**Camera quadcopter for site watch and survey: product brief**

**Who and why**
- Security firms, police and site surveyors need a steady camera over a site within minutes of leaving the car.
- We sell through dealers, who train the pilots and do the repairs.

**Volume and price**
- 120 aircraft a year.
- A premium product: reliability and quick repair count for more than the lowest cost.

**Flight**
- Payload up to 0.5 kg; take-off mass at most 4.5 kg with it.
- 27 minutes (0.45 h) in the air with a light camera, landing with at least 15% charge.
- Full thrust at least 1.8 times the take-off weight.
- Air speed up to 15 m/s.

**Size**
- Within 1 m x 1 m with the propellers turning; at most 360 mm high.

**Camera and pilot**
- The camera looks from straight down to 20° above the horizon, and pans 120° each way.
- It clears level ground by 50 mm.
- The payload mount takes four M2.5 screws on 25 x 30 mm.
- The pilot has a lit forward view and a distance reading ahead. Position lights show green in front, red behind.

**Environment and abuse**
- IP53.
- Survives one foot catching in a landing that drifts at 1 m/s: 85 N sideways at the ground.

**Service**
- Battery changed without tools.
- Dealers replace propellers, legs, camera, motors and speed controllers at the bench.

**Making it**
- We have assembly benches, machining, routing and printing. Regional suppliers offer sheet metal, casting, moulding, plastic forming, extrusion, turning, finishing and circuit boards. Neither we nor they lay up laminate in moulds; cured laminate sheet can be bought.

# The design

## What the brief asks of the airframe

I budget 4.1 kg with a light camera, so each rotor lifts 4.1 × 9.81 / 4 = 10 N in hover. I size the arms for 24 N per rotor at full thrust.

The hard landing puts 85 N on a foot. At the leg's socket, 186 mm up, that is 85 × 0.186 = 15.8 N m.

## Layout choices

| Choice | Taken | Alternative and why it loses |
|---|---|---|
| Rotors | Four of 381 mm on a 500 mm square | Six within 1 m, with 50 mm between their tips, are 300 mm each: 0.42 m² of disc against 0.46, with two more motors, controllers and arms |
| Arms | Fixed | Folding arms add joints and play; 881 mm over the discs already fits 1 m |
| Shells | Formed sheet with a bonded metal frame | Moulded shells need large tools for 120 sets a year; laid-up laminate is lighter, but has no supplier |
| Arm structure | Tapered box, 34 mm high at the leg | A straight tube must pass the arm's tip, where only about 15 mm is free |
| Battery | On top, under a hatch | Below the avionics, it couldn't be lifted straight out |
| Cooling | Fan and water-repellent mesh | A sealed body of about 0.16 m² at 3 W/m²K would warm by some 80 K with 40 W inside |

## Lift and energy

Momentum theory gives 60 W per rotor at 10 N, or 241 W in all. At about half overall efficiency, hover takes 500 W. The pack is 6S3P, 21.6 V and 15 Ah: 324 Wh. Flying for 0.45 h uses 225 Wh.

Hover needs an estimated 0.2 N m per rotor. Torque grows with thrust, so 24 N needs 0.2 × 24 / 10 = 0.48 N m. The motor gives 0.45 rated and 0.7 peak, so full thrust is for climbs and gusts. At 0.024 N m/A that is 20 A, from a 35 A controller. Drive is direct, on two 695 bearings.

The propeller is driven by shape. A collar sits over the adapter's screw heads, and its lugs hold hub and washer by their flats. At 0.7 N m the heads, 12 mm apart, take 58 N each. Clockwise rotors have left-hand threads.

## Stiff arms inside soft shells

The shells are 1.6 mm PC-ABS, formed over raised tools so that the inside, where the frame is bonded, is exact. The sheet is too flexible to hold the motors alone. Each arm therefore holds two nested channels, 0.8 mm below and 0.5 mm above, bonded into a closed box. At the leg, thrust bends it by 24 × 0.18 = 4.3 N m. Over 34 mm that is 127 N in a roof of 19.8 × 0.5 mm: 13 MPa.

A milled mount carries the box on under the motor. A 1.5 mm plate round the battery opening ties the four roots together. The lowest frame modes are estimated at 41 and 43 Hz, with blades passing at 140 to 150 Hz in hover.

## Legs for the bad landing

A 15 x 1 mm aluminium tube has a section modulus of 144 mm³, so 15.8 N m gives 110 MPa, against a yield of about 240. The socket is a saddle on the arm. Its two M3 screws, 28 mm apart, take about 85 × 0.206 / 0.028 = 625 N each at worst. They pass through a root block to nuts in an aluminium plate, so the shell is clamped, not hung.

## Camera under the belly

I buy a three-axis gimbal of about 95 g. About 61 g moves; even held 10 mm off an axis it needs 0.006 N m, against 0.02 rated on each motor. Starting to pan at 90°/s within 0.1 s takes under 0.002 N m. Four rubber dampers carry it, with two pins as a catch. A thin spanner reaches the mount's screws from the side.

## Air in, water out

The fan moves about 2 l/s: 40 / (1.2 × 1005 × 0.002) = 17 K of warming. Air enters through a louvre under the rear lip and leaves under the hatch's skirt. Inlet and outlets have 40 micron mesh, estimated to hold 1.5 kPa of water; ram pressure at 15 m/s is 0.14 kPa.

The hatch closes on a foam gasket of about 1,800 mm². At 14 to 35 kPa, about half its force, 12 to 31 N, comes on the rear catch; two front hooks take the rest.

## Pieces

| Pieces | Material | Process |
|---|---|---|
| Shells, hatch | PC-ABS | Formed, routed, painted; drafted walls |
| Spars, caps, centre plate | Aluminium 5052-H32 | Laser-cut, folded; one sheet thickness each |
| Motor mounts | Aluminium 6061-T6 | Milled from two sides, bored from the end; rounded pocket corners |
| Leg tubes | Aluminium 6061-T6 | Sawn, anodised |
| Leg plates, gimbal plate, propeller washers | Aluminium 6061-T6 | Laser-cut; washers also milled |
| Propeller adapters, collars, nuts | Aluminium 6061-T6 | Turned; collars also milled |
| Sockets, feet, blocks, cradles, bulkheads, pads, seats, shelf, louvre, battery fences, socket stand, hatch fittings | PA12 | Powder-printed; follows the shells' curves without tools |
| Belly plate, deck, battery tray | Phenolic laminate, 2 mm | Routed flat |
| Lamp lenses | PC | Turned |
| Gasket, outlet screens | EPDM foam, polyester mesh | Cut |
| Power, converter and lamp boards | FR4 | Etched, reflowed, varnished |

Motors, propellers, controllers, autopilot, radio, receiver, cameras, range sensor, fan and pack are bought.

## Wiring

Hover draws 500 / 21.6 = 23 A. The controllers limit themselves to 30 A each, 120 A in all, within the pack's 135 A, its 125 A fuse and the 150 A plug. The plug is also the isolator. It sits on the left and the compass on the right, 196 mm apart across the body.

Motor leads run unbroken through a nylon conduit in each arm. On the converters, the battery feed, 12 V and 5 V have different plugs, so a feed can't enter an outlet. On the power board, the converters have three-pole PH sockets and the lamps two-pole ones, which take no 12 V lead: those end in XH and GH plugs. With GH sockets for the lamps, the gimbal's lead could be taken for a lamp's after a strip-down and get the full pack's 25.2 V, which the gimbal doesn't bear.

An electronic limiter holds the gimbal's 12 V to 1 A. With a fuse instead, a short in the gimbal's lead would pull down the radio's 12 V until the fuse opened. Radio, nose camera and fan take 14 / 12 = 1.2 A, so with the short the converter gives 2.2 A of its 3 A.

## Building and repairing it

1. Bond blocks, spars, mounts, centre plate and caps into the lower shell, in a jig that holds the mounts level.
2. Fit the nose camera and power board, then bond on the upper shell.
3. Screw on the motors through the lamp openings; fit controllers from the bay, then lamps and legs.
4. Lower the loaded deck through the hatch opening, plug in the leads, then add tray and battery.
5. Fit the propellers last.

## Check against the brief

| Target | Verdict |
|---|---|
| 4.5 kg with 0.5 kg payload | **Missed.** The pieces and cables add up to just under 4.5 kg with the light gimbal, above my 4.1 kg budget; full payload makes about 4.9 kg. Before release for that payload it must have a second, 6S2P pack: six cells fewer, at about 70 g each, make 4.9 − 0.42 = 4.48 kg, to be weighed, and about 19 min in the air with 15% left; fuse and controller limits have to be worked out for its 90 A |
| 27 min, 15% left | Not shown: 31% left at 4.1 kg, but about 20% at the real 4.5 kg. That is 259 Wh of the 275 allowed, on an estimated efficiency; to be flown. If hover takes over 275 / 0.45 = 611 W, the frame must get lighter. Full payload would leave about 9% on this pack |
| Thrust 1.8 times weight | Met on paper: 96 / 48 = 2.0 at 4.9 kg; to be tested |
| 1 m square, 360 mm high | Met: 881 and 327 mm |
| Camera angles, 50 mm clearance | Met: 90° down to 25° up, ±135°, 65 mm; but near 50° of pan a front leg crosses a level picture, near the ends of the pan a rear leg does, and at 20° up a propeller shows in its upper half. Whether these views will do is still to be asked of the buyer; if not, it needs legs that fold up in flight and a mount that then lowers the camera, since the height limit leaves only 33 mm for longer legs |
| Payload mount | Met: four M2.5 on 25 x 30 mm |
| Forward view, distance, lights | Met: lit nose camera, range sensor, pod lamps |
| IP53, 15 m/s | To be tested. Before that, the belly's open 6 mm grommet, which is also the drain, must be sealed round its leads, and a screened drain made beside it: as drawn it lets in a 1 mm wire, which IP5X rules out |
| Caught foot | The tube holds by calculation; socket and glue to be tested. The arm's root takes about 85 × 0.23 = 20 N m, against 4.3 from thrust, and is still to be calculated |
| Battery without tools | Met: catch, straps, plug |
| Dealer repairs | Met, but changing a motor or speed controller needs a soldering iron |
| 120 a year | No moulding tools needed; bonding and printing hours for one aircraft every two working days to be worked out |
| Premium cost | Not costed |
| Steady camera within minutes | Nothing to unfold; start-up time and picture to be tried on site |

The metal frame is the price of formed shells, and it adds to the mass shortfall. Some frame modes lie within the rotors' speeds, so propellers must be balanced and the first airframe tap-tested. The pack's own magnetic field is unknown; the compass needs a check under load. The 6S2P pack for full payload isn't in the model yet: it still has only the 6S3P pack.

design.py (build123d, millimetres) builds the pieces and their assembly, and ends with product, the parts list, where each made piece names the folder of its shop programs. Part 1 of 4:

FILE: design.py
"""Surveillance quadcopter: a bonded two-shell airframe with four 15 inch rotors and a three-axis gimbal camera."""
import math
from bisect import bisect
from functools import cache

from build123d import *


# ---- Axes. The nose points to -y. Along an arm, x runs outward from the centre. Heights are above the floor.
ROTOR_XY = 250
ARM = ROTOR_XY * math.sqrt(2)
ARM_ANGLES = (-135, -45, 45, 135)  # front right, front left, rear left, rear right
BLADE_ANGLES = (-38, 37, -34, 41)
GIMBAL_Y, GIMBAL_Z = -25, 88.5  # where the three gimbal axes cross; the camera clears the floor by 65 in every pose
YAW, ROLL = -13, -20
LEG = 123 * math.sqrt(2)

SEAM, LIP = 229.5, 4
WALL, HATCH_WALL = 1.6, 1.2
BOND, WIDE_BOND = 0.15, 0.2  # glue lines
FLANK, FLANK_R = 98, 160  # the four concave flanks: distance from the centre, radius
NECK, NECK_R, POD_R = (314, 11.5), 60, 25.5
SEAT, BELLY, POD_FLOOR = 253, 156, 219.5
RIM, OPENING, OPENING_R = 264, 162, 35  # the rim under the hatch
FLANK_DRAFT = 8
ARM_TOP = [(152, 251), (170, 249.7), (296, 240.4), (308, 239.5)]
ARM_BOTTOM = [(164, 211), (180, 212.2), (296, 220.5), (310, 221.5)]
# crown: (radius, height) of the turned profile; walls: (place along the arm, draft, blend into the crown)
SKINS = {
    "upper": dict(side=1, stand=0,
                  crown=[(0, RIM), (116, RIM), (126, RIM), (138, 252), *ARM_TOP, (316, 239.5), (326, SEAT), (332, SEAT), (400, SEAT)],
                  walls=[(0, FLANK_DRAFT, 3), (110, FLANK_DRAFT, 3), (165, 18, 6), (265, 19.5, 4.8), (300, 20, 3.2), (335, 8, 2), (400, 8, 2)]),
    "lower": dict(side=-1, stand=0,
                  crown=[(0, BELLY), (58, BELLY), (70, BELLY), (96, 166), (122, 185), (144, 205), *ARM_BOTTOM, (326, POD_FLOOR), (334, POD_FLOOR), (400, POD_FLOOR)],
                  walls=[(0, 10, 7), (110, 12, 8), (160, 20, 7), (240, 25, 5.5), (300, 25, 3.2), (340, 32, 2.2), (400, 32, 2.2)]),
    "hatch": dict(side=1, stand=2.2,
                  crown=[(0, 300), (24, 300), (68, 295), (106, 285.5), (127, 273), (141, 260), (156, 255.5), (190, 250), (400, 250)],
                  walls=[(0, FLANK_DRAFT, 8), (110, FLANK_DRAFT, 8), (165, 16, 4), (400, 16, 2)]),
}
HATCH_EDGE, HATCH_CORNER = 253, 152  # height of its skirt; where its corners end along the arms
NOTCH_W, NOTCH_TOP = 44, 266.5
LEAD_AT, LEAD_HOLE = 321, 8  # where the motor leads enter the ramp behind the pod; every lead hole passes a signal plug
LAMP_HOLE = 28.4
BELLY_SCREWS = 46  # square
GIMBAL_SCREWS = (25, 30)
BELLY_CABLE_Y = 10
SPIGOT_HOLE, SPIGOT = 8, 7.4  # the bonded fittings sit on spigots

# ---- Hatch closure. Two hooks hold its front and a catch its back. With the catch pinched, it is lifted by its tabs, drawn forward off the hooks and taken away.
GASKET_W, GASKET_FREE, GASKET_SET, HATCH_GAP = 3, 3, 2.1, 3
FRAME_H, FRAME_RIB = 2.5, (1.5, 8)
HOOK_AT, HOOK, HOOK_REACH, HOOK_T, HOOK_PLAY = (68, -91), (14, 8), 2.8, 4.2, 0.3
HATCH_TILT, HATCH_PIVOT = 4.5, (0, -92, SEAM)  # its back rises 15 while its front slides 3 off the hooks
AIR_SLOT, AIR_SLOT_W = ((85, 80), (91, 62)), 13  # in each corner of the frame, outside the gasket
SCREEN_LAP, SCREEN_T = 2.5, 0.2  # the mesh over each slot
HOOD_T, HOOD_PLAY = 1.2, 0.8  # the frame is closed over each hook
KEEPER_W, TAB_Y, TAB_T = 64, 110, 3
GUIDE_X, GUIDE_W, GUIDE_DROP, GUIDE_FLARE = 23, 8, 7, 4
KEEPER_TOP, CATCH_Y, CATCH_W, CATCH_TOP = 276, 102, 24, 298
CATCH_LEAF, CATCH_BARB, CATCH_FOOT, CATCH_STROKE, CATCH_CROWN = 2, 2.5, 11, 7, 1.2
CATCH_SCREW_X, CATCH_SCREW_Z = 7, 241

# ---- Fittings on the flanks
SENSOR_Y, SENSOR_Z, SENSOR_SCREW_X, SENSOR_LEAD_Z = -100, 254, 15, 241
NOSE_BACK, NOSE_DEPTH, NOSE_Z, NOSE_SCREW_X, NOSE_BOSS = -108, 16, 205, 25, -93
NOSE_FACE = [(50.5, 21.5), (55, -2), (44, -21.5)]  # corners of the nose camera, from its lens
NOSE_LAMP_X, NOSE_CREASE = 36.5, 0.8  # its face falls back above and below the lens
SHELF_TOP, SHELF_T, SHELF_W, SHELF_END = 236, 4.5, 38, -161
GNSS_X, GNSS_SCREW_X, GNSS_LEAD_Z = -139, 14, 241
GNSS_SEAM, GNSS_BUTTON, GNSS_LIGHT, GNSS_LIGHT_R = 13, 24, (9, 3), 30.5
SIGNAL_D, BUSH_H = 3, 6  # the leads through the flanks, and their rubber bushes

# ---- Cooling. A fan on the rear flank blows 2 l/s over the boards and the pack; the air leaves under the hatch's corners.
#      Inlet and outlets are closed by water-repellent 40 micron mesh, which holds 1.5 kPa of water against 0.14 kPa of ram pressure at 15 m/s, and the boards are coated.
VENT_Z, VENT_D, VENT_SCREW_X, VENT_BOSS = 200, 36, 25, 2.4
FAN, FAN_T, FAN_SCREWS, FAN_SEAT, FILTER_T = 40, 15, 32, 7, 4
LOUVRE, LOUVRE_T, SLAT_T, SLAT_PITCH, SLAT_ANGLE = (60, 44), 5, 1, 5, 40

#      The frame's lowest modes lie at 41 and 43 Hz, and the pods rock at 190 Hz and above; in hover the blades pass at 140 to 150 Hz.
#      The box holds the leads' conduit, and takes the speed controller's heat to the skin under the propeller.
SPAR, CAP_START, SPAR_END_PLAY = (123, 321), 158, 1  # along the arm
SPAR_W, SPAR_TAPER = 21.6, 1.6  # width over the leg; degrees by which each side closes toward the pod
SPAR_T, CAP_T, SPAR_GLUE, SPAR_LAP = 0.8, 0.5, 0.1, (227, 232)
SPAR_SHELF = (142, 215.5)  # end and height of the low walls beside the speed controller
CRADLE, NEST_TOP = (312, 330), 236  # the cradle at the pod; it and the root block rise into the upper shell, which they locate
CAP_W, CAP_PLAY = SPAR_W - 2 * (SPAR_T + SPAR_GLUE), 0.25  # the cap's width, and the play on each side of what lies in it
CENTRE_T, CENTRE_FLANK, CENTRE_BEND, CENTRE_TONGUE = 1.5, 110, (140, 14), 182  # along an arm, the plate leaves the flank, bends down to the cap's slope (with its half width there), and ends in the cap
MOTOR_MOUNT_R, MOTOR_MOUNT_T, MOTOR_MOUNT_WALL, MOTOR_MOUNT_CORNER = 18.5, 3, 1.5, 4.2
MOTOR_MOUNT_TANG, MOTOR_MOUNT_SHOULDER, MOTOR_MOUNT_FRONT = 305, (325.2, 9.4), 2.3  # along the arm: where its tang starts in the spar, and its shoulder with the half width; the wall behind that
MOTOR_MOUNT_STEP, MOTOR_MOUNT_SKIRT, MOTOR_MOUNT_GAP = (331, 245), (338, 368), 11.2  # the step under the shell's ramp; where the skirt runs out; the gap for the leads
CONDUIT_D, CONDUIT_BORE, CONDUIT_HOLE = 8, 6, 8.2
CONDUIT = ((140, 233), (329, 230.5))  # its two ends: place along the arm, height
BULKHEAD_T = 4

# ---- Legs
TUBE_D, TUBE_FOOT, TUBE_TOP = 15, 4, 207
TUBE_WALL, TUBE_PLAY = 1, 0.2
SOCKET_D, SOCKET_MOUTH, SOCKET_SCREW_Y, SOCKET_PAD = 20.5, 186, 14, 206
SADDLE, SADDLE_T = (146, 191), 2.2
SOCKET_RIB, SOCKET_RIB_T = (15, 17), 3  # the ribs along the arm: their reach from the leg's axis at the mouth and at the saddle
SOCKET_FLARE = [(192, 0, 10.1, 10), (199, 1, 11.5, 10.7), (204, 3.5, 14.5, 12), (208, 7, 18.5, 14.2), (212, 8, 19.6, 16.5)]  # height, shift toward the body, half axes
FOOT_D, FOOT_H = 33, 17
ROOT_BLOCK, ROOT_TOP, ROOT_SPIGOT = (147, 191), 225, 154  # its glue seals all round the spigot's hole and the screws
LEG_PLATE = (12, 37)

# ---- Motor, propeller and their clamp; heights from the motor seat
MOTOR_D, MOTOR_H, SHAFT_D = 42.5, 37.5, 5
MOTOR_PCD = 25  # the motor's standard face: four M3
MOTOR_BEARINGS = (0.2, 26)
MOTOR_CLIP_HOLE, SHAFT_RELIEF = 12, 1.5  # in the seat and its mount, under the shaft's end
BELL_SCREWS, PILOT_BORE = 12, (5.02, 3)  # the bell's standard face: two M3 and the shaft's end
ADAPTER_D, ADAPTER_H, STUD_D, STUD_TOP, STUD_THREAD = 23, 6, 6, 27, 12
COLLAR_D, COLLAR_FLATS, COLLAR_H, COLLAR_BORE = 25, 23, 7, 6.2
COLLAR_SLOT = (5.6, 3.4)  # width and depth, over the screw heads
HUB_W, HUB_H = 18, 4.5
LUG_GAP, LUG_L, LUG_H, LUG_BEVEL = HUB_W + 0.15, 12, 5.5, 0.3
WASHER_D, WASHER_T, WASHER_BORE = 21, 1.6, 6.4
LOCK_D, LOCK_T, LOCK_SEAT = 10, 0.7, (10.2, 0.6)  # serrated safety washer M6 and its recess
NUT_D, NUT_H, TOMMY_D, TOMMY_Z = 12.5, 17.5, 3, 14.4
NUT_DRILL, NUT_TAP = 12.5, 11  # a bottoming tap leaves 9 of full thread, and the stud enters 7.8
COLLAR_Z = MOTOR_H + ADAPTER_H
HUB_Z = COLLAR_Z + COLLAR_H
LOCK_Z = HUB_Z + HUB_H + WASHER_T - LOCK_SEAT[1]
PHASE_D, PHASE_R = 2.4, 1.75  # the three leads, and the circle on which they pass the grommet
LOOP_R, LEAD_WINDOW = 7.5, (13, 4.5)  # their loop from the ramp, and where it ends in the motor's window
PHASES = [(PHASE_R * math.sin(k * math.tau / 3), PHASE_R * math.cos(k * math.tau / 3)) for k in range(3)]
BULLET, BULLET_PIN, BULLET_CUP, BULLET_PITCH = (4.6, 12), (3.5, 8), 6, 5.2  # they run unbroken to their plugs in the speed controller
PROP_R, PROP_PITCH = 190.5, 140
# radius, chord, thickness, lead and height of the mid chord, share of the full pitch angle
BLADE = [(8, 17, 4, 0, 2.25, 0), (14, 17, 3.8, 0, 2.4, 0.03), (23, 21, 3.4, 0.5, 3.6, 0.4), (36, 32, 3.2, 1.5, 6, 0.78), (54, 40, 3, 2, 7.2, 1),
         (80, 39, 2.6, 1.5, 6.8, 1), (110, 33, 2.1, 1, 6.2, 1), (140, 27, 1.7, 0, 5.8, 1), (165, 21, 1.4, -0.5, 5.8, 1), (180, 17, 1.2, -1, 6.2, 1),
         (187, 13, 1, -1.5, 6.6, 1), (PROP_R, 7, 0.8, -2, 6.9, 1)]

# ---- Pod lamps
LENS_D, LENS_RIM, LENS_DOME, LENS_H, LENS_BORE = 33, 1.4, 2.4, 6, 23
LENS_PRY = (1.2, 0.6)  # a step under the rim, for a fingernail
LAMP_D, LAMP_T = 25, 1
RING_BORE, RING_CORD, RING_GROOVE = 26, 1.5, (0.6, 2.6)  # O-ring, and its groove from the rim

# ---- Inside the body
PLATE_T = 2
FLOOR = BELLY + WALL
BELLY_PLATE_D, BELLY_WINDOWS = 118, [(-41, 0, 24), (41, 0, 24), (0, 38, 28)]
PEGS, PEG_HOLE, BLOCK_FOOT = (43, 55), 4, (9, 3)  # each deck block is pegged into the belly plate at these radii
SEAL, SEAL_T, SEAL_LIP = (3.6, 4.7, 7.5), 1, 1.25  # bonded seal M3: bore, lip and ring; the lip is squeezed by a fifth
PRESS_NUT_HOLE = 4.2
BOARD_T = 1.6
POWER_BOARD, POWER_SPACER = (100, 58), 8
POWER_Z = FLOOR + PLATE_T + POWER_SPACER
DECK_Z, DECK, DECK_WAIST = 182, (156, 146), (102, 72)
DECK_TOP = DECK_Z + PLATE_T
DECK_WINDOWS = [(-8, -61, 26, 12), (0, 74, 56, 40), (0, 0, 22, 64), (-51, 0, 26, 56), (50, 0, 28, 44)]  # the second lets the fan's air under the deck
POST_XY, POST_H = (44, 64), 32
TRAY_Z, TRAY, TRAY_R = DECK_TOP + POST_H, (134, 146), 8
TRAY_WINDOWS = [(0, 0, 52, 22), (-54, 0, 14, 90), (54, -16, 14, 58), (0, 77, 56, 14)]  # they let the air up round the pack; the last clears the fan
TRAY_TOP = TRAY_Z + PLATE_T
BATTERY, CELL_D = (72, 135, 66), 22.5
STRAP_Y, STRAP_W, STRAP_T = 25, 20, 1.2
FENCE_H, FENCE_T, FENCE_LEG, FENCE_PLAY = 18, 3, 14, 0.5
PLUG_AT, PLUG_BODY, PLUG_SCREWS, PLUG_POLES, PLUG_TIGHT = (57, 46.5), (15, 32), 42, 14, 0.04  # the pack's plug and leads lie on the side away from the receiver's compass
PLUG_FLANGE, STAND_H, STAND_WEB = (49, 2.5), 18, 3  # the stand brings the plug's grip up to the rim
PLUG_Z = TRAY_TOP + STAND_H
ANTENNA, ANTENNA_Z, ANTENNA_BEARINGS = (8, 24, 1), 208, (25, 205)  # on opposite flanks and below the pack, so that one of them always sees the pilot
PILOT, PILOT_SCREWS = (44, 95, 17), (32, 80)
RADIO, RADIO_X, RADIO_SCREWS = (54, 70, 16), 50.5, (44, 58)
CONVERTER, CONVERTER_AT, CONVERTER_SCREWS, CONVERTER_SPACER = (50, 34), (-51, 18), 42, 3
BUZZER_AT, BUZZER_H, SOUND_HOLE = BELLY_WINDOWS[2][:2], 6, 2.9
ESC, ESC_AT, ESC_PAD, TIE = (30, 17, 6), 139, 0.5, (3.6, 1)
ESC_SLEEVE = (12, 15, 3)  # the rise in its sleeve, under which supply and signal leads are laid back toward the bay
XT30, XT30_AT, XT30_Z, XT30_POLES = (5.2, 10, 18), (102, -18), 198, 5  # the speed controller's plug hangs in the corner of the bay; on every arm, plus is the pole toward -y
# On the power board, from its centre: the middle of each pair of wire holes; each socket's mouth and the way it faces
BATTERY_PADS, BATTERY_WIRE, BATTERY_LEAD_D = (0, 16), (10, 4.6), 6.2  # pitch and hole; 8 AWG
ESC_PADS, ESC_WIRE, ESC_LEAD_D = [(-45, -15), (45, -15), (45, 15), (-45, 15)], (5.5, 2.2), 2.6  # 16 AWG
LAMP_OUTLETS = [(-49, -3.7, 180), (49, -3.7, 0), (49, 3.7, 0), (-49, 3.7, 180)]
CONVERTER_OUTLETS = [(-13, -28, -90), (-3, -28, -90)]
SENSE_OUTLET = (-14, 28, 90)
CONVERTER_IN, CONVERTER_OUT, CONVERTER_FAN = (-19, -10), (19, -10), (19.7, 11.5)
CONVERTER_GIMBAL = (-17, 16)  # the mouth of the gimbal's socket on the 12 V converter, which faces aft
LAMP_PADS = -8.5  # a JST PH socket on the back
XH_PITCH, PH_PITCH, GH_PITCH, NANO_PITCH = 2.5, 2, 1.25, 2.5  # JST XH, PH and GH, and Molex Nano-Fit plugs

# ---- Gimbal; heights from the crossing of its axes, but the mount's above the floor
MOUNT, MOUNT_Z, MOUNT_T = (60, 40), 151, 2
DAMPERS, DAMPER_H, DAMPER_NECK = (49, 24), 8, 6
PIN_D, PIN_HEAD, PIN_L, PIN_RING, PIN_GROOVE = 1.8, (7, 0.8), 18.5, (7, 1.2), (1.2, 15.8)  # the anti-drop pins, their rings and grooves
GIMBAL_PLUG, GIMBAL_PLUG_Z = (14, 6, 4.2), 47.5  # on the back of the base
YAW_GAP_Z, ROLL_GAP_Y, PITCH_GAP_X, AIR = 32, 30, 23, 0.25  # the three joint faces, and half their gap
GIMBAL_MOTOR_D, GIMBAL_BELL_D, GIMBAL_BELL_H = 21, 18, 5.5
GIMBAL_SEAM, GIMBAL_LID_Z, GIMBAL_PANEL, GIMBAL_RINGS = 0.4, 52, (26, 0.8), (17.8, 20.4)  # the seam under the base's lid, the raised panel on its front, the rings round the pitch motor

# Socket, button, pan and hexagon heads: diameter, height, key size (ISO 4762, ISO 7380, ISO 7045, ISO 4017)
HEADS = {("ISO4762", 3): (5.5, 3, 2.5), ("ISO7380", 3): (5.7, 1.65, 2), ("ISO7380", 2.5): (4.7, 1.4, 1.5), ("ISO7045", 2): (4, 1.6, 1.3), ("ISO4017", 2.5): (5.8, 1.7, 5)}
LOW, HIGH = (Align.CENTER, Align.CENTER, Align.MIN), (Align.CENTER, Align.CENTER, Align.MAX)


def corners(width, length):
    return [(i * width / 2, j * length / 2) for j in (-1, 1) for i in (-1, 1)]


def between(rows, x):
    """The row of a table at x."""
    k = min(max(bisect(rows, (x,)), 1), len(rows) - 1)
    a, b = rows[k - 1], rows[k]
    return [p + (q - p) * (x - a[0]) / (b[0] - a[0]) for p, q in zip(a[1:], b[1:])]


def smooth(points, degree):
    """A fair curve inside its control polygon."""
    spans = len(points) - degree
    return Edge.make_bspline(points, [0] * degree + list(range(spans + 1)) + [spans] * degree, degree)


def turned(profile):
    """A solid turned about z from (radius, height) corners."""
    with BuildPart() as part:
        with BuildSketch(Plane.XZ):
            Polygon(*profile, align=None)
        revolve(axis=Axis.Z)
    return part.part


@cache
def plan(out=0.0):
    """One eighth of the outline at the seam, from the middle of a flank to the tip of an arm, moved outward by out."""
    centre, neck, pod = Vector(1, 1).normalized() * (FLANK + FLANK_R), Vector(NECK), Vector(ARM, 0)
    taper = math.atan2((centre - neck).Y, (centre - neck).X) + math.asin(FLANK_R / (centre - neck).length) - math.pi
    flare = math.asin(POD_R / (pod - neck).length) - math.atan2(neck.Y, ARM - neck.X)
    mean = (taper + flare) / 2
    with BuildLine() as line:
        flank = JernArc(Vector(1, 1).normalized() * (FLANK + out), (1, -1), FLANK_R - out, 45 + math.degrees(taper))
        arm = FilletPolyline(flank @ 1, neck + Vector(-math.sin(mean), math.cos(mean)) * out / math.cos(flare - mean),
                             pod + Vector(-math.sin(flare), math.cos(flare)) * (POD_R + out), radius=NECK_R - out)
        RadiusArc(arm @ 1, (ARM + POD_R + out, 0), POD_R + out)
    return line.edges().sort_by(Axis.X)


@cache
def crown(name, grow=0.0):
    """A skin's turned profile as (radius, distance from the seam), moved outward by grow."""
    line = smooth([(r, (z - SEAM) * SKINS[name]["side"]) for r, z in SKINS[name]["crown"]], 2)
    return [tuple(line @ (k / 800) + Vector(0, 0, 1).cross(line % (k / 800)) * grow)[:2] for k in range(801)]


def crown_z(name, radius, grow=0.0):
    return between(crown(name, grow), radius)[0] * SKINS[name]["side"]


@cache
def skin_faces(name, grow=0.0, base=0.0, flare=0.0):
    """A skin, moved outward by grow, from base above the seam: a loft through ribs that rise from the outline as a drafted wall and blend into the crown.
    flare rounds their feet outward. Gives its faces and their lower edge."""
    form, ribs = SKINS[name], []
    on_crown = lambda p: Vector(p.X, p.Y, abs(crown_z(name, math.hypot(p.X, p.Y), grow)))
    for edge, count in zip(plan(), (28, 14, 8, 5, 12)):
        way = 1 if (edge @ 0).X < (edge @ 1).X else -1
        for k in range(bool(ribs), count + 1):
            t = k / count if way > 0 else 1 - k / count
            point, inward = edge @ t, (edge % t).cross(Vector(0, 0, way))
            draft, blend = between(form["walls"], point.X)
            blend += grow / 2
            up = inward * math.tan(math.radians(draft)) + Vector(0, 0, 1)
            foot = shoulder = point - inward * (form["stand"] + grow) / math.cos(math.radians(draft))
            for _ in range(12):
                shoulder = foot + up * on_crown(shoulder).Z
            ridge = point.X - inward.X * point.Y / inward.Y if point.Y > 1e-3 else ARM
            run = Vector(ridge + max(point.X - ARM + POD_R, 0) / 10 - shoulder.X, -shoulder.Y)
            near = blend / run.length
            head = shoulder - up.normalized() * blend
            start = [foot - inward * flare, foot, foot + up * flare] if flare else [foot + up * base]
            rib = [*start, (foot + head) / 2, head, shoulder, *(on_crown(shoulder + run * s) for s in (near, *(2 * near + (1 - 2 * near) * i / 13 for i in range(14))))]
            ribs.append(Wire(smooth([(p.X, p.Y, p.Z * form["side"]) for p in rib], 3)))
    eighth = Shell.make_loft(ribs).face()
    faces = [face.rotate(Axis.Z, a) for face in (eighth, eighth.mirror(Plane.XZ)) for a in ARM_ANGLES]
    return faces, Wire([min(f.edges(), key=lambda e: abs(e.center().Z)) for f in faces])


@cache
def skin(name, grow=0.0):
    """The solid between a skin and the seam plane."""
    faces, edge = skin_faces(name, grow)
    return Solid(Shell([*faces, Face(edge)]))


def outline(out):
    """The whole outline at the seam, moved outward by out."""
    flank, *arm, pod = plan(out)
    middle, root = flank.vertices().sort_by(Axis.X)
    neck, tip = pod.vertices().sort_by(Axis.X)
    quarter = [Edge.make_three_point_arc((root.Y, root.X), tuple(middle), tuple(root)), *arm,
               Edge.make_three_point_arc(tuple(neck), tuple(tip), (neck.X, -neck.Y)), *(e.mirror(Plane.XZ) for e in arm)]
    return Wire([e.rotate(Axis.Z, a) for a in ARM_ANGLES for e in quarter])


def shell_with_lip(name):
    """The wall between a skin and its smaller twin, with the flat lip on which the two shells are bonded."""
    (outside, outer_edge), (inside, inner_edge) = skin_faces(name, 0, WALL), skin_faces(name, -WALL, 0, WALL)
    rim, rise = outline(LIP), Vector(0, 0, WALL * SKINS[name]["side"])
    return Solid(Shell([*outside, *inside, Face(rim, [inner_edge]), Face(rim.translate(rise), [outer_edge]), *(Face.extrude(e, rise) for e in rim.edges())]))


def arm_skin(name, grow):
    """The solid between a skin and the seam plane, with one arm along x."""
    return skin(name, grow).rotate(Axis.Z, -45)


def level(z):
    """A level plane in the shells' coordinates, whose origin is the centre of the seam."""
    return Plane.XY.offset(z - SEAM)


def front(y):
    """A plane across the body at y, facing forward; its second coordinate is the height above the floor."""
    return Plane((0, y, -SEAM), x_dir=(1, 0, 0), z_dir=(0, -1, 0))


def fore_and_aft(y=0):
    """The upright plane through nose and tail; its coordinates are the distance behind y and the height above the floor."""
    return Plane((0, y, -SEAM), x_dir=(0, 1, 0), z_dir=(1, 0, 0))


def lower_wall(bearing, z, grow=0.0):
    """The plane that touches the lower shell at that bearing and height, in the shells' coordinates; it faces outward, and its second axis points up."""
    spot = lambda turn, rise: skin("lower", grow).find_intersection_points(Axis((0, 0, z + rise - SEAM), Vector(1, 0).rotate(Axis.Z, bearing + turn)))[-1][0]
    along = spot(2, 0) - spot(-2, 0)
    return Plane(spot(0, 0), x_dir=along, z_dir=along.cross(spot(0, 2) - spot(0, -2)))


def lead_ramp():
    """The plane that touches the ramp behind a pod where the leads go in, with one arm along x; its first axis points up the ramp."""
    low, here, high = (Vector(LEAD_AT + k, 0, crown_z("upper", LEAD_AT + k)) for k in (-2, 0, 2))
    return Plane(here, x_dir=high - low, z_dir=(high - low).cross(Vector(0, 1, 0)))


def spar_plane(name):
    """The straight floor or roof of an arm along x, less a glue line; its origin lies over the leg, and it faces into the arm."""
    near, far = (Vector(x, 0, crown_z(name, x, -WALL - WIDE_BOND)) for x in (200, 290))
    along = (far - near).normalized()
    return Plane(near + along * (LEG - near.X) / along.X, x_dir=along, z_dir=along.cross(Vector(0, -SKINS[name]["side"], 0)))


def motor_holes():
    """Round one motor, in the body's directions."""
    return [(MOTOR_PCD / 2 * math.cos(k * math.pi / 2), MOTOR_PCD / 2 * math.sin(k * math.pi / 2)) for k in range(4)]


def on_arms(along, across=0):
    return [tuple(Vector(along, across).rotate(Axis.Z, a))[:2] for a in ARM_ANGLES]


def belly_holes(gimbal=2.9):
    """(x, y, diameter) through the belly and its plate."""
    return [*((x, y + GIMBAL_Y, 3.4) for x, y in corners(BELLY_SCREWS, BELLY_SCREWS)), *((x, y + GIMBAL_Y, gimbal) for x, y in corners(*GIMBAL_SCREWS))]


HOOKS = [(k * HOOK_AT[0], HOOK_AT[1]) for k in (-1, 1)]
VENT, RAMP, SPAR_FLOOR = lower_wall(90, VENT_Z), lead_ramp(), spar_plane("lower")
VENT_SCREWS, FAN_HOLES = [(-VENT_SCREW_X, 0), (VENT_SCREW_X, 0)], corners(FAN_SCREWS, FAN_SCREWS)
# (point outside the wall, way in, diameter), in the shells' coordinates
UPPER_WALL_HOLES = [((0, -FLANK - 2, SENSOR_LEAD_Z - SEAM), (0, 1, 0), LEAD_HOLE), ((-FLANK - 2, 0, GNSS_LEAD_Z - SEAM), (1, 0, 0), LEAD_HOLE),
                    *(((x, FLANK + 2, CATCH_SCREW_Z - SEAM), (0, -1, 0), SPIGOT_HOLE) for x in (-CATCH_SCREW_X, CATCH_SCREW_X)),
                    *((RAMP.offset(3).origin.rotate(Axis.Z, a), -RAMP.z_dir.rotate(Axis.Z, a), LEAD_HOLE) for a in ARM_ANGLES)]
LOWER_WALL_HOLES = [*(((x, -FLANK - 2, NOSE_Z - SEAM), (0, 1, 0), SPIGOT_HOLE if x else LEAD_HOLE) for x in (-NOSE_SCREW_X, 0, NOSE_SCREW_X)),
                    *((VENT.from_local_coords((x, 0, 4)), -VENT.z_dir, SPIGOT_HOLE if x else VENT_D) for x in (-VENT_SCREW_X, 0, VENT_SCREW_X))]


# ---------------------------------------------------------------- Airframe
def make_upper_shell():
    with BuildPart() as part:
        add(shell_with_lip("upper"))
        with BuildSketch(level(SEAM + 5)):
            RectangleRounded(OPENING, OPENING, OPENING_R)
            with Locations(*HOOKS):
                SlotOverall(*HOOK)
            with Locations(*on_arms(ARM)):
                Circle(MOTOR_CLIP_HOLE / 2)
                with Locations(*motor_holes()):
                    Circle(1.7)
        extrude(amount=40, mode=Mode.SUBTRACT)
        for at, way, d in UPPER_WALL_HOLES:
            with Locations(Plane(at, z_dir=way)):
                Cylinder(d / 2, 12, align=LOW, mode=Mode.SUBTRACT)
    return part.part


def make_lower_shell():
    with BuildPart() as part:
        add(shell_with_lip("lower"))
        with BuildSketch(level(BELLY - 2)):
            with Locations(*on_arms(ARM)):
                Circle(LAMP_HOLE / 2)
            with Locations(*on_arms(LEG, SOCKET_SCREW_Y), *on_arms(LEG, -SOCKET_SCREW_Y)):
                Circle(2)
            with Locations(*on_arms(ROOT_SPIGOT)):
                Circle(SPIGOT_HOLE / 2)
            with Locations((0, BELLY_CABLE_Y)):
                Circle(LEAD_HOLE / 2)
            for x, y, d in [*belly_holes(), (*BUZZER_AT, SOUND_HOLE)]:
                with Locations((x, y)):
                    Circle(d / 2)
        extrude(amount=SEAM - BELLY - 2, mode=Mode.SUBTRACT)
        for at, way, d in LOWER_WALL_HOLES:
            with Locations(Plane(at, z_dir=way)):
                Cylinder(d / 2, 14, align=LOW, mode=Mode.SUBTRACT)
    return part.part


def make_hatch():
    with BuildPart() as part:
        add(skin("hatch"))
        add(skin("hatch", -HATCH_WALL), mode=Mode.SUBTRACT)
        with Locations(level(HATCH_EDGE)):
            Box(2 * HATCH_CORNER, 2 * HATCH_CORNER, 60, rotation=(0, 0, 45), align=LOW, mode=Mode.INTERSECT)
        with Locations((0, -FLANK, NOTCH_TOP - SEAM)):
            Box(NOTCH_W, 20, 20, align=HIGH, mode=Mode.SUBTRACT)  # clears the range sensor
    return part.part


def air_slots():
    """Where the four outlets lie on the hatch's frame, each along its own x."""
    start, end = (Vector(p) for p in AIR_SLOT)
    middle, way = (start + end) / 2, end - start
    return [Pos(i * middle.X, j * middle.Y) * Rot(0, 0, math.degrees(math.atan2(j * way.Y, i * way.X))) for i, j in corners(2, 2)]


def make_outlet_screen():
    """Water-repellent 40 micron polyester mesh, bonded by its rim over an outlet; it is brushed clean through the slot"""
    with BuildPart() as part:
        with BuildSketch():
            SlotCenterToCenter(math.dist(*AIR_SLOT), AIR_SLOT_W + 2 * SCREEN_LAP)
        extrude(amount=SCREEN_T)
    return part.part


def make_hatch_frame():
    """Bonded all round into the hatch: it presses on the gasket and slides under the hooks, over which it is closed. The cooling air leaves over its rib and down through its screened slots"""
    wide, ledge, back = HOOK[0] + 2 * HOOK_PLAY, HOOK_REACH - HOOK_PLAY / 2, HOOK[1] + HOOK_REACH + 2 * HOOD_PLAY
    faces, hood, from_face = [(x, y - HOOK[1] / 2) for x, y in HOOKS], HOOK_T + HOOD_PLAY, (Align.CENTER, Align.MIN)
    with BuildPart() as part:
        with BuildSketch(level(RIM + HATCH_GAP)):
            Rectangle(300, 300)
            RectangleRounded(OPENING, OPENING, OPENING_R, mode=Mode.SUBTRACT)
            with Locations(*air_slots()):
                SlotCenterToCenter(math.dist(*AIR_SLOT), AIR_SLOT_W, mode=Mode.SUBTRACT)
            with Locations(*faces), Locations((0, ledge)):
                RectangleRounded(wide, back - ledge, 1, align=from_face, mode=Mode.SUBTRACT)
        extrude(amount=FRAME_H)
        for wall, mode in ((HOOD_T, Mode.ADD), (0, Mode.SUBTRACT)):
            with BuildSketch(level(RIM + HATCH_GAP + FRAME_H)):
                with Locations(*faces), Locations((0, -HOOD_PLAY - wall)):
                    RectangleRounded(wide + 2 * wall, back + HOOD_PLAY + 2 * wall, 1 + wall, align=from_face)
            extrude(amount=hood + wall, mode=mode)
        with BuildSketch(level(RIM + HATCH_GAP)):
            RectangleRounded(OPENING + 2 * FRAME_RIB[0], OPENING + 2 * FRAME_RIB[0], OPENING_R + FRAME_RIB[0])
            RectangleRounded(OPENING, OPENING, OPENING_R, mode=Mode.SUBTRACT)
        extrude(amount=FRAME_RIB[1])
        with BuildSketch(level(RIM + GASKET_SET)):
            RectangleRounded(OPENING + 2 * GASKET_W + 2, OPENING + 2 * GASKET_W + 2, OPENING_R + GASKET_W + 1)
            RectangleRounded(OPENING, OPENING, OPENING_R, mode=Mode.SUBTRACT)
        extrude(amount=HATCH_GAP - GASKET_SET)
        add(skin("hatch", -HATCH_WALL - WIDE_BOND), mode=Mode.INTERSECT)
    return part.part


def make_hatch_hook():
    """Rises through the rim, whose top is z = 0, from a flange bonded under it; its tongue points forward over the hatch's frame, and has a ramp on top so that the frame can't perch"""
    face, ledge = -HOOK[1] / 2, HATCH_GAP + FRAME_H
    with BuildPart() as part:
        with BuildSketch(Plane.XY.offset(-WALL - BOND)):
            SlotOverall(HOOK[0] + 5, HOOK[1] + 5)
        extrude(amount=-2)
        with BuildSketch(Plane.XY.offset(-WALL - BOND)):
            SlotOverall(HOOK[0] - HOOK_PLAY, HOOK[1] - HOOK_PLAY)
        extrude(amount=WALL + BOND + ledge + HOOK_T)
        chamfer(part.faces().sort_by(Axis.Z)[-1].edges(), 0.5)
        with BuildSketch(Plane.YZ):
            Polygon((face, 0), (face + HOOK_REACH, 0), (face + HOOK_REACH, ledge), (face + 0.8, ledge), (face, ledge + 0.8), align=None)
            Polygon((face, ledge + HOOK_T - HOOK_REACH), (face + HOOK_REACH, ledge + HOOK_T), (face, ledge + HOOK_T), align=None)
        extrude(amount=HOOK[0], both=True, mode=Mode.SUBTRACT)
    return part.part


def make_hatch_gasket():
    """Closed-cell EPDM foam, ASTM D1056 2A1 (14 to 35 kPa), squeezed by 30%: 12 to 31 N at the catch shut the hatch, and lift it when the catch is pinched"""
    with BuildPart() as part:
        with BuildSketch():
            RectangleRounded(OPENING + 1 + 2 * GASKET_W, OPENING + 1 + 2 * GASKET_W, OPENING_R + 0.5 + GASKET_W)
            RectangleRounded(OPENING + 1, OPENING + 1, OPENING_R + 0.5, mode=Mode.SUBTRACT)
        extrude(amount=GASKET_FREE)
    return part.part


def make_hatch_keeper():
    """The ledge on the back of the hatch that the catch hooks over, between two finger tabs. Two flared guides below the skirt draw the hatch aft under its hooks as it shuts"""
    tab, top, foot = (KEEPER_W - CATCH_W) / 2 - 2, HATCH_EDGE - BOND, HATCH_EDGE - GUIDE_DROP
    flank = FLANK_R + (top - 1 - SEAM) * math.tan(math.radians(FLANK_DRAFT)) - HOOK_PLAY
    with BuildPart() as guides:
        with Locations((0, FLANK + FLANK_R, -SEAM)):
            add(turned([(0, foot), (flank - GUIDE_FLARE, foot), (flank, top - 1), (flank, top), (0, top)]))
        with BuildSketch(front(CATCH_Y + 1)):
            with Locations((0, HATCH_EDGE)), GridLocations(2 * GUIDE_X, 0, 2, 1):
                Rectangle(GUIDE_W, 4 * GUIDE_DROP)
        extrude(amount=12, mode=Mode.INTERSECT)
    with BuildPart() as part:
        with BuildSketch(fore_and_aft()):
            Polygon((90, KEEPER_TOP - 16), (CATCH_Y - 4, KEEPER_TOP - 16), (CATCH_Y - 0.3, KEEPER_TOP - 4), (CATCH_Y - 0.3, KEEPER_TOP), (90, KEEPER_TOP), align=None)
        extrude(amount=GUIDE_X, both=True)
        with BuildSketch(level(KEEPER_TOP)):
            with Locations((0, TAB_Y)), GridLocations(KEEPER_W - tab, 0, 2, 1):
                RectangleRounded(tab, 22, 3, align=(Align.CENTER, Align.MAX))
        extrude(amount=-TAB_T)
        with BuildSketch(level(top)):
            with Locations((0, CATCH_Y + 1)), GridLocations(2 * GUIDE_X, 0, 2, 1):
                Rectangle(GUIDE_W, 12, align=(Align.CENTER, Align.MAX))
        extrude(amount=KEEPER_TOP - top)
        add(skin("hatch", BOND), mode=Mode.SUBTRACT)
        add(guides.part)
    return part.part


def make_hatch_catch():
    """A finger pinches the leaf back against the block, which is its stop and guard; the keeper pushes it aside by the barb's ramp. Slots set its height."""
    foot, root, hook, back = CATCH_SCREW_Z - 9, CATCH_SCREW_Z + 6, KEEPER_TOP, CATCH_LEAF + CATCH_STROKE
    with BuildPart() as part:
        with BuildSketch(fore_and_aft(CATCH_Y)) as side:  # below its top
            Polygon((0, foot), (CATCH_FOOT, foot), (CATCH_FOOT, root), (back + 4, CATCH_TOP), (back, CATCH_TOP), (CATCH_LEAF + 3, root), (CATCH_LEAF, root), (CATCH_LEAF, CATCH_TOP),
                    (0, CATCH_TOP), (0, hook + 8), (-CATCH_BARB, hook + 1), (-CATCH_BARB, hook), (0, hook), align=None)
            fillet(side.vertices().filter_by(lambda v: abs(v.Y - root) < 0.1 and v.X < back), 1.4)
            fillet(side.vertices().group_by(Axis.Y)[-1], 0.8)
        extrude(amount=CATCH_W / 2, both=True)
        with BuildSketch(front(CATCH_Y)):
            with BuildLine():
                crest = ThreePointArc((-CATCH_W / 2, CATCH_TOP - CATCH_CROWN), (0, CATCH_TOP - 0.1), (CATCH_W / 2, CATCH_TOP - CATCH_CROWN))
                Polyline(crest @ 1, (CATCH_W, CATCH_TOP + 1), (-CATCH_W, CATCH_TOP + 1), crest @ 0)
            make_face()
        extrude(amount=2 * back, both=True, mode=Mode.SUBTRACT)
        with BuildSketch(front(CATCH_Y)):
            with Locations((-CATCH_SCREW_X, CATCH_SCREW_Z), (CATCH_SCREW_X, CATCH_SCREW_Z)):
                SlotCenterToCenter(1.6, 3.4, rotation=90)
        extrude(amount=-CATCH_FOOT, mode=Mode.SUBTRACT)
    return part.part


def make_catch_pad():
    """Bonded to the rear flank"""
    spots = [(-CATCH_SCREW_X, CATCH_SCREW_Z), (CATCH_SCREW_X, CATCH_SCREW_Z)]
    with BuildPart() as part:
        with BuildSketch(front(CATCH_Y)):
            with Locations((0, CATCH_SCREW_Z)):
                RectangleRounded(CATCH_W + 8, 18, 2)
        extrude(amount=10)
        add(skin("upper", BOND), mode=Mode.SUBTRACT)
        with BuildSketch(front(CATCH_Y)):
            with Locations(*spots):
                Circle(SPIGOT / 2)
        extrude(amount=8.5)
        with BuildSketch(front(CATCH_Y)):
            with Locations(*spots):
                Circle(2)
        extrude(amount=7, mode=Mode.SUBTRACT)
    return part.part


def sensor_back():
    """The range sensor's case and its plug, from the middle between its ears."""
    with BuildSketch() as case:
        with Locations((0, -1.5)):
            RectangleRounded(25.5, 18.5, 3.5)
    with BuildSketch() as plug:
        Polygon((-9, -10), (-9, -12.5), (-6.3, -12.5), (-4.5, -18.5), (4.5, -18.5), (6.3, -12.5), (9, -12.5), (9, -10), align=None)
        fillet(plug.vertices().group_by(Axis.Y)[0], 2)
    return case.sketch, plug.sketch


def make_sensor_pad():
    """Bonded to the flank behind the range sensor, to give it an upright face"""
    with BuildPart() as part:
        with BuildSketch(front(SENSOR_Y)):
            with Locations((0, SENSOR_Z)):
                add(sensor_back())
                SlotCenterToCenter(2 * SENSOR_SCREW_X, 6.5)
                with GridLocations(2 * SENSOR_SCREW_X, 0, 2, 1):
                    Circle(1.5, mode=Mode.SUBTRACT)
            with Locations((0, SENSOR_LEAD_Z)):
                Circle(LEAD_HOLE / 2, mode=Mode.SUBTRACT)
        extrude(amount=-7)
        add(skin("upper", BOND), mode=Mode.SUBTRACT)
    return part.part


def nose_face(inset):
    with BuildSketch() as sketch:
        Polygon(*((-x + inset, z - math.copysign(inset, z)) for x, z in NOSE_FACE), *((x - inset, z - math.copysign(inset, z)) for x, z in NOSE_FACE[::-1]), align=None)
        fillet(sketch.vertices(), 3)
    return sketch.sketch

def make_nose_seat():
    """Bonded into the hollow of the front flank, behind the nose camera; its spigots take the screws"""
    with BuildPart() as part:
        with BuildSketch(front(NOSE_BACK)):
            with Locations((0, NOSE_Z)):
                add(nose_face(1))
                Rectangle(68, 34, mode=Mode.SUBTRACT)
                Rectangle(70, 12)
        extrude(amount=-26)
        add(skin("lower", BOND), mode=Mode.SUBTRACT)
        with BuildSketch(front(NOSE_BACK)):
            with Locations((0, NOSE_Z)), GridLocations(2 * NOSE_SCREW_X, 0, 2, 1):
                Circle(SPIGOT / 2)
        extrude(amount=NOSE_BACK - NOSE_BOSS)
        with BuildSketch(front(NOSE_BACK)):
            with Locations((-NOSE_SCREW_X, NOSE_Z), (NOSE_SCREW_X, NOSE_Z)):
                Circle(1.7)
            with Locations((0, NOSE_Z)):
                Circle(LEAD_HOLE / 2)
        extrude(amount=-26, mode=Mode.SUBTRACT)
    return part.part


def make_gnss_shelf():
    """Lies over the lip, with its riser bonded to the right flank."""
    with BuildPart() as part:
        with BuildSketch(level(SHELF_TOP - SHELF_T)):
            with Locations(((SHELF_END - 90) / 2, 0)):
                RectangleRounded(-SHELF_END - 90, SHELF_W, 2)
            with Locations((GNSS_X, 0)), GridLocations(2 * GNSS_SCREW_X, 0, 2, 1):
                Circle(1.45, mode=Mode.SUBTRACT)
        extrude(amount=SHELF_T)
        with BuildSketch(front(0)):
            Polygon((-FLANK - 8, SHELF_TOP), (-90, SHELF_TOP), (-90, HATCH_EDGE - 3), (-FLANK - 1, HATCH_EDGE - 3), (-FLANK - 4, SHELF_TOP + 4), align=None)
        extrude(amount=SHELF_W / 2, both=True)
        add(skin("upper", BOND), mode=Mode.SUBTRACT)
        with Locations(Plane((-FLANK, 0, GNSS_LEAD_Z - SEAM), z_dir=(1, 0, 0))):
            Cylinder(LEAD_HOLE / 2, 20, mode=Mode.SUBTRACT)
    return part.part


def make_fan_seat():
    """Bonded inside the rear flank. The fan sits on two pegs and two inserts, the filter lies against its cross, and its spigots take the louvre's screws"""
    face = VENT.offset(-FAN_SEAT)
    with BuildPart() as part:
        with BuildSketch(face):
            RectangleRounded(FAN + 2, FAN + 2, 4)
            SlotCenterToCenter(2 * VENT_SCREW_X, SPIGOT + 3)
        extrude(amount=FAN_SEAT + 4)
        add(skin("lower", -WALL - BOND), mode=Mode.INTERSECT)
        with BuildSketch(face):
            with Locations(*VENT_SCREWS):
                Circle(SPIGOT / 2)
        extrude(amount=FAN_SEAT + VENT_BOSS)
        with Locations(face):
            Cylinder(VENT_D / 2, 2 * FAN_SEAT, align=LOW, mode=Mode.SUBTRACT)
            with Locations(*FAN_HOLES[:2]):
                Cylinder(1.5, FAN_T / 2, align=HIGH)
            with Locations(*FAN_HOLES[2:]):
                Cylinder(2, 2 * FAN_SEAT, align=LOW, mode=Mode.SUBTRACT)
        with Locations(VENT.offset(VENT_BOSS)), Locations(*VENT_SCREWS):
            Cylinder(2, 7, align=HIGH, mode=Mode.SUBTRACT)
        with BuildSketch(VENT.offset(-FILTER_T)):
            Rectangle(VENT_D + 2, 1.5)
            Rectangle(1.5, VENT_D + 2)
        extrude(amount=-2)
    return part.part


def make_louvre():
    """Sheds rain from the air inlet under the lip; it is unscrewed to change the filter"""
    with BuildPart() as slats:
        with Locations(VENT), Locations((0, 0, LOUVRE_T / 2)), GridLocations(0, SLAT_PITCH, 1, 7):
            Box(VENT_D + 4, SLAT_T, 2 * LOUVRE_T, rotation=(SLAT_ANGLE, 0, 0))
        with Locations(VENT):
            Cylinder(VENT_D / 2 + 1, LOUVRE_T, align=LOW, mode=Mode.INTERSECT)
    with BuildPart() as part:
        with Locations(VENT):
            Box(*LOUVRE, LOUVRE_T, align=LOW)
        fillet(part.edges().filter_by(Axis(VENT.origin, VENT.z_dir)), 12)
        with Locations(VENT):
            Cylinder(VENT_D / 2, LOUVRE_T, align=LOW, mode=Mode.SUBTRACT)
            with Locations(*VENT_SCREWS):
                Cylinder(SPIGOT_HOLE / 2, VENT_BOSS, align=LOW, mode=Mode.SUBTRACT)
                Cylinder(1.7, LOUVRE_T, align=LOW, mode=Mode.SUBTRACT)
        add(slats.part)
        add(skin("lower", BOND / 3), mode=Mode.SUBTRACT)
    return part.part


def make_leg_socket():
    """A saddle round the root of the arm, with the ribbed boss for the leg."""
    pads, bore = [(LEG, -SOCKET_SCREW_Y), (LEG, SOCKET_SCREW_Y)], TUBE_D / 2 + TUBE_PLAY
    with BuildPart() as part:
        with Locations((sum(SADDLE) / 2, 0, -WALL - 3)):
            Box(SADDLE[1] - SADDLE[0], 80, 40, align=HIGH)
        add(arm_skin("lower", SADDLE_T), mode=Mode.INTERSECT)
        with BuildSketch(level(SOCKET_MOUTH)):
            with Locations((LEG, 0)):
                Circle(SOCKET_D / 2)
        extrude(amount=ROOT_TOP - SOCKET_MOUTH - 6)
        for z, inward, long, wide in SOCKET_FLARE:
            with BuildSketch(level(z)):
                with Locations((LEG - inward, 0)):
                    Ellipse(long, wide)
        loft()
        with BuildSketch(front(0)):
            Polygon((LEG - SOCKET_RIB[0], SOCKET_MOUTH + 1), (LEG + SOCKET_RIB[0], SOCKET_MOUTH + 1), (LEG + SOCKET_RIB[1], SOCKET_PAD + 8), (LEG - SOCKET_RIB[1], SOCKET_PAD + 8), align=None)
        extrude(amount=SOCKET_RIB_T / 2, both=True)
        with BuildSketch(level(SOCKET_PAD)):
            with Locations((LEG, 0)):
                SlotCenterToCenter(2 * SOCKET_SCREW_Y, 9, rotation=90)
        extrude(amount=ROOT_TOP - SOCKET_PAD - 6)
        with BuildSketch(level(SOCKET_PAD)):
            with Locations(*pads):
                Circle(3.7)
        extrude(amount=-8, mode=Mode.SUBTRACT)
        add(arm_skin("lower", BOND / 3), mode=Mode.SUBTRACT)
        with Locations((LEG, 0, -SEAM)):
            add(turned([(0, SOCKET_MOUTH), (bore + 0.6, SOCKET_MOUTH), (bore, SOCKET_MOUTH + 0.6), (bore, TUBE_TOP), (0, TUBE_TOP)]), mode=Mode.SUBTRACT)
        with BuildSketch(level(SOCKET_PAD)):
            with Locations(*pads):
                Circle(1.7)
        extrude(amount=20, mode=Mode.SUBTRACT)
    return part.part


def make_leg_tube():
    with BuildPart() as part:
        with BuildSketch():
            Circle(TUBE_D / 2)
            Circle(TUBE_D / 2 - TUBE_WALL, mode=Mode.SUBTRACT)
        extrude(amount=TUBE_TOP - TUBE_FOOT)
    return part.part


def make_foot():
    bore = TUBE_D / 2 + TUBE_PLAY
    with BuildPart() as part:
        with BuildSketch(Plane.XZ) as profile:
            Polygon((0, 0), (FOOT_D / 2 + 0.6, 0), (FOOT_D / 2 + 0.6, 2), (bore + 1.6, FOOT_H), (bore + 0.5, FOOT_H), (bore, FOOT_H - 0.5), (bore, TUBE_FOOT), (0, TUBE_FOOT), align=None)
            fillet(profile.vertices().group_by(Axis.X)[-1], 1.2)
        revolve(axis=Axis.Z)
    return part.part


def spar_half(along, width=SPAR_W):
    """Half the width of a channel, at a distance from the leg."""
    return width / 2 - along * math.tan(math.radians(SPAR_TAPER))


def spar_block(start, end, width, high, radius=0.0):
    """The tapered outside of a channel, standing on z = 0."""
    with BuildPart() as part:
        with BuildSketch():
            Polygon(*((x, k * spar_half(x, width)) for x, k in ((start, -1), (end, -1), (end, 1), (start, 1))), align=None)
        extrude(amount=high)
        if radius:
            fillet(part.edges().group_by(Axis.Z)[0].sort_by(SortBy.LENGTH)[-2:], radius)
    return part.part


def channel_wall(name):
    """Width and sheet of the lower or upper channel, and the free edge of its walls as (along, height) from its own floor."""
    lap, top, notch, half = *SPAR_LAP, ROOT_TOP - BOND, LEG_PLATE[0] / 2 + WIDE_BOND
    if name == "lower":
        width, sheet = SPAR_W, SPAR_T
        edge = [(SPAR[0], SPAR_SHELF[1]), SPAR_SHELF, (CAP_START - 2, top), (LEG - half, top), (LEG - half, notch), (LEG + half, notch), (LEG + half, top), (SPAR[1], top)]
    else:
        width, sheet, edge = CAP_W, CAP_T, [(CAP_START, lap), (SPAR[1], lap)]
    return width, sheet, [tuple(spar_plane(name).to_local_coords(Vector(x, 0, z - SEAM)))[::2] for x, z in edge]


def channel(name):
    """Folded from sheet, with an inner radius of one thickness."""
    width, sheet, edge = channel_wall(name)
    start, end = edge[0][0], edge[-1][0]
    with BuildPart() as part:
        add(spar_block(start, end, width, 30, 2 * sheet))
        with Locations((0, 0, sheet)):
            add(spar_block(start - 1, end + 1, width - 2 * sheet, 30, sheet), mode=Mode.SUBTRACT)
        with BuildSketch(Plane.XZ):
            Polygon((start - 1, edge[0][1]), *edge, (end + 1, edge[-1][1]), (end + 1, 31), (start - 1, 31), align=None)
        extrude(amount=width, both=True, mode=Mode.SUBTRACT)
    return part.part


def make_spar():
    """Bonded along the floor of an arm; its inner end reaches into the bay and carries the speed controller"""
    return channel("lower")


def make_spar_cap():
    """Bonded into the spar and along the roof of the arm. It stands on the leg plate at its root and lies on the motor mount's tang at its tip, which set its height"""
    return channel("upper")


def box_z(name, x):
    """Height of the glue line on the inside of the spar's floor or of the cap's roof, at x along the arm."""
    face = spar_plane(name).offset({"lower": SPAR_T, "upper": CAP_T}[name] + SPAR_GLUE)
    return SEAM + face.origin.Z + (x - face.origin.X) * face.x_dir.Z / face.x_dir.X


def box_half(x):
    """Half the width of what lies inside the cap, at x along the arm."""
    return spar_half(x - LEG, CAP_W) - CAP_T - CAP_PLAY


def motor_mount_plan(inset=0.0, start=None):
    """The round seat and the cheeks that close from it to the shoulder, moved inward by inset and cut off at start."""
    (shoulder, half), r = MOTOR_MOUNT_SHOULDER, MOTOR_MOUNT_R - inset
    flare, start = math.asin(MOTOR_MOUNT_R / math.hypot(ARM - shoulder, half)) - math.atan2(half, ARM - shoulder), start or shoulder + inset
    x, y = ARM - r * math.sin(flare), r * math.cos(flare)
    with BuildSketch() as sketch:
        with BuildLine():
            cheeks = Polyline((x, y), (start, y - (x - start) * math.tan(flare)), (start, (x - start) * math.tan(flare) - y), (x, -y))
            ThreePointArc(cheeks @ 1, (ARM + r, 0), cheeks @ 0)
        make_face()
    return sketch.sketch


def motor_mount_outline(out=0.0):
    """With its tang, moved outward by out."""
    shoulder = MOTOR_MOUNT_SHOULDER[0]
    with BuildSketch() as sketch:
        add(motor_mount_plan(-out))
        Polygon(*((x, k * (box_half(x) + out)) for x, k in ((MOTOR_MOUNT_TANG, -1), (shoulder + 1, -1), (shoulder + 1, 1), (MOTOR_MOUNT_TANG, 1))), align=None)
        fillet(sketch.vertices().filter_by(lambda v: abs(v.X - shoulder) < 0.5 and abs(v.Y) < box_half(v.X) + 0.5), MOTOR_MOUNT_CORNER - out)
    return sketch.sketch


def motor_mount_pocket():
    with BuildSketch() as sketch:
        add(motor_mount_plan(MOTOR_MOUNT_WALL, MOTOR_MOUNT_SHOULDER[0] + MOTOR_MOUNT_FRONT))
        fillet(sketch.vertices().group_by(Axis.X)[0], MOTOR_MOUNT_CORNER)
    return sketch.sketch


def motor_mount_side():
    """Its underside and its top, as (place along the arm, height) from the tang outward."""
    (step, low), top, sill, tip = MOTOR_MOUNT_STEP, SEAT - WALL, box_z("upper", SPAR[1]), ARM + MOTOR_MOUNT_R + 1
    under = [*((x, box_z("lower", x)) for x in (MOTOR_MOUNT_TANG, MOTOR_MOUNT_SKIRT[0])), (MOTOR_MOUNT_SKIRT[1], top - MOTOR_MOUNT_T), (tip, top - MOTOR_MOUNT_T)]
    return under, [(MOTOR_MOUNT_TANG, box_z("upper", MOTOR_MOUNT_TANG)), (SPAR[1], sill), (MOTOR_MOUNT_SHOULDER[0], sill), (MOTOR_MOUNT_SHOULDER[0], low), (step, low), (step, top), (tip, top)]


def make_motor_mount():
    """Carries the spar on under the motor, whose screws pass it. Its tang is bonded into the spar, whose taper holds it captive, and bears the cap and the conduit.
    Its top is bonded all over under the motor seat, which it seals; a blind relief clears the shaft's end"""
    (under, over), top = motor_mount_side(), SEAT - WALL
    with BuildPart() as part:
        with BuildSketch(front(0)):
            Polygon(*under, *over[::-1], align=None)
        extrude(amount=POD_R, both=True)
        with BuildSketch(level(SEAT)):
            add(motor_mount_outline())
            with Locations(*((ARM + spot.X, spot.Y) for spot in (Vector(hole).rotate(Axis.Z, 45) for hole in motor_holes()))):
                Circle(1.7, mode=Mode.SUBTRACT)
        extrude(amount=POD_FLOOR - SEAT, mode=Mode.INTERSECT)
        with BuildSketch(level(top - MOTOR_MOUNT_T)):
            add(motor_mount_pocket())
        extrude(amount=POD_FLOOR - SEAT, mode=Mode.SUBTRACT)
        with BuildSketch(level(over[1][1])):
            with Locations((MOTOR_MOUNT_STEP[0], 0)):
                RectangleRounded(MOTOR_MOUNT_STEP[0] - SPAR[1], MOTOR_MOUNT_GAP, MOTOR_MOUNT_CORNER, align=(Align.MAX, Align.CENTER))
        extrude(amount=MOTOR_MOUNT_STEP[1] - over[1][1], mode=Mode.SUBTRACT)
        with Locations((ARM, 0, top - SEAM)):
            Cylinder(MOTOR_CLIP_HOLE / 2, SHAFT_RELIEF, align=HIGH, mode=Mode.SUBTRACT)
        with Locations(Plane((MOTOR_MOUNT_TANG, 0, CONDUIT[1][1] - SEAM), z_dir=(1, 0, 0))):
            Cylinder(CONDUIT_HOLE / 2, CONDUIT[1][0] - MOTOR_MOUNT_TANG + 2, align=LOW, mode=Mode.SUBTRACT)
    return part.part


def make_bulkhead():
    """Stands in the root of the spar against the leg plate: it braces the walls, holds the conduit and carries the centre plate's tongue"""
    end = LEG - LEG_PLATE[0] / 2 - BOND
    start, wide, narrow, ledge = end - BULKHEAD_T, spar_half(end - LEG) - SPAR_T - BOND, box_half(end), SPAR_LAP[0] - WIDE_BOND
    floor, roof = box_z("lower", end), box_z("upper", end) - CENTRE_T - SPAR_GLUE
    with BuildPart() as part:
        with BuildSketch(Plane((start, 0, -SEAM), x_dir=(0, 1, 0), z_dir=(1, 0, 0))):
            side = [(wide - SPAR_T, floor), (wide, floor + SPAR_T), (wide, ledge), (narrow, ledge), (narrow, roof)]
            Polygon(*side, *((-y, z) for y, z in side[::-1]), align=None)
            with Locations((0, CONDUIT[0][1])):
                Circle(CONDUIT_HOLE / 2, mode=Mode.SUBTRACT)
        extrude(amount=BULKHEAD_T)
    return part.part


def make_conduit():
    """Nylon tube, which the motor's three leads and the lamp's pair fill; it stands out of the cap at both ends, so that they touch no metal"""
    (start, high), (end, low) = CONDUIT
    with BuildPart() as part:
        with BuildLine(front(0)) as way:
            root, tip = Line((start, high), (ROOT_BLOCK[1], high)), Line((MOTOR_MOUNT_TANG - 5, low), (end, low))
            Spline(root @ 1, tip @ 0, tangents=[root % 1, tip % 0])
        with BuildSketch(Plane((start, 0, high - SEAM), z_dir=(1, 0, 0))):
            Circle(CONDUIT_D / 2)
            Circle(CONDUIT_BORE / 2, mode=Mode.SUBTRACT)
        sweep(path=Wire(way.edges()))
    return part.part


CENTRE_TOP = box_z("upper", CENTRE_BEND[0])


def centre_plate_plan():
    """With the arms along x and y; its edge follows the inside of the four flanks."""
    draft = math.radians(FLANK_DRAFT)
    radius, centre = FLANK_R + (WALL + BOND) / math.cos(draft) + (CENTRE_TOP - SEAM) * math.tan(draft), (FLANK + FLANK_R) / math.sqrt(2)
    side = [(CENTRE_FLANK, centre - math.sqrt(radius**2 - (centre - CENTRE_FLANK) ** 2)), CENTRE_BEND, *((x, box_half(x)) for x in (CAP_START - 2, CENTRE_TONGUE))]
    with BuildLine() as quarter:
        tongue = Polyline(*((x, -y) for x, y in side), *side[::-1])
        RadiusArc(tongue @ 1, side[0][::-1], radius)
    with BuildSketch() as sketch:
        make_face([edge.rotate(Axis.Z, 90 * k) for k in range(4) for edge in quarter.edges()])
        RectangleRounded(OPENING, OPENING, OPENING_R, rotation=45, mode=Mode.SUBTRACT)
    return sketch.sketch


def make_centre_plate():
    """Ties the four spars together round the bay. Each tongue is bent down to the cap's slope and bonded under its roof, and a fillet of glue joins the edge to the four flanks"""
    bend, end = CENTRE_BEND[0], CENTRE_TONGUE + 1
    top = [(0, CENTRE_T), (bend, CENTRE_T), (end, CENTRE_T + box_z("upper", end) - CENTRE_TOP)]
    with BuildPart() as quarter:
        with BuildSketch(Plane.XZ) as side:
            Polygon(*((x, z - CENTRE_T) for x, z in top), *top[::-1], align=None)
            for vertex, radius in zip(side.vertices().filter_by(lambda v: abs(v.X - bend) < 0.1).sort_by(Axis.Y), (CENTRE_T, 2 * CENTRE_T)):
                fillet(side.vertices().sort_by_distance(vertex)[0], radius)
        extrude(amount=FLANK, both=True)
    with BuildPart() as part:
        with PolarLocations(0, 4):
            add(quarter.part)
        extrude(centre_plate_plan(), amount=4 * CENTRE_T, both=True, mode=Mode.INTERSECT)
    return part.part


def arm_filler(start, end):
    """What fills an arm from start to end, on each side of the spar and under it, up into the upper shell."""
    with BuildPart() as nest:
        with Locations(((start + end) / 2, 0, 0)):
            Box(end - start, 60, NEST_TOP - SEAM, align=LOW)
        add(arm_skin("upper", -WALL - WIDE_BOND), mode=Mode.INTERSECT)
    with BuildPart() as slot:
        with Locations(SPAR_FLOOR.offset(-BOND)):
            add(spar_block(SPAR[0] - LEG, ARM - LEG, SPAR_W + 2 * BOND, 30))
        Box(2 * (SPAR[1] + SPAR_END_PLAY), 60, 80, mode=Mode.INTERSECT)
    with BuildPart() as part:
        with Locations(((start + end) / 2, 0, 0)):
            Box(end - start, 60, 30, align=HIGH)
        add(arm_skin("lower", -WALL - BOND), mode=Mode.INTERSECT)
        add(nest.part)
        add(slot.part, mode=Mode.SUBTRACT)
    return part.part


def make_root_block():
    """Bonded into the root of the arm on its spigot: it backs the leg's saddle, and holds the spar and the leg plate"""
    gap, post, slot = LEG_PLATE[0] + 2 * WIDE_BOND, 5, ROOT_SPIGOT + 6
    with BuildPart() as spigot:
        with Locations((ROOT_SPIGOT, 0, crown_z("lower", ROOT_SPIGOT, -WALL) + 1.7)):
            Cylinder(SPIGOT / 2, 8, align=HIGH)
        add(arm_skin("lower", -WIDE_BOND), mode=Mode.INTERSECT)
    with BuildPart() as part:
        add(arm_filler(*ROOT_BLOCK))
        add(spigot.part)
        with Locations(SPAR_FLOOR.offset(-5)):  # from here on the spar lies on the shell itself
            add(spar_block(slot - LEG, ROOT_BLOCK[1] - LEG + 2, SPAR_W + 2 * BOND, 8), mode=Mode.SUBTRACT)
        with BuildSketch(level(ROOT_TOP)):
            with Locations((LEG, 0)):
                Rectangle(80, 80)
                with GridLocations(gap + post, 0, 2, 1):
                    Rectangle(post, 80, mode=Mode.SUBTRACT)
        extrude(amount=NEST_TOP - ROOT_TOP, mode=Mode.SUBTRACT)
        with Locations((LEG, 0, ROOT_TOP - SEAM)), GridLocations(0, 2 * SOCKET_SCREW_Y, 1, 2):
            Hole(1.7, 20)
    return part.part
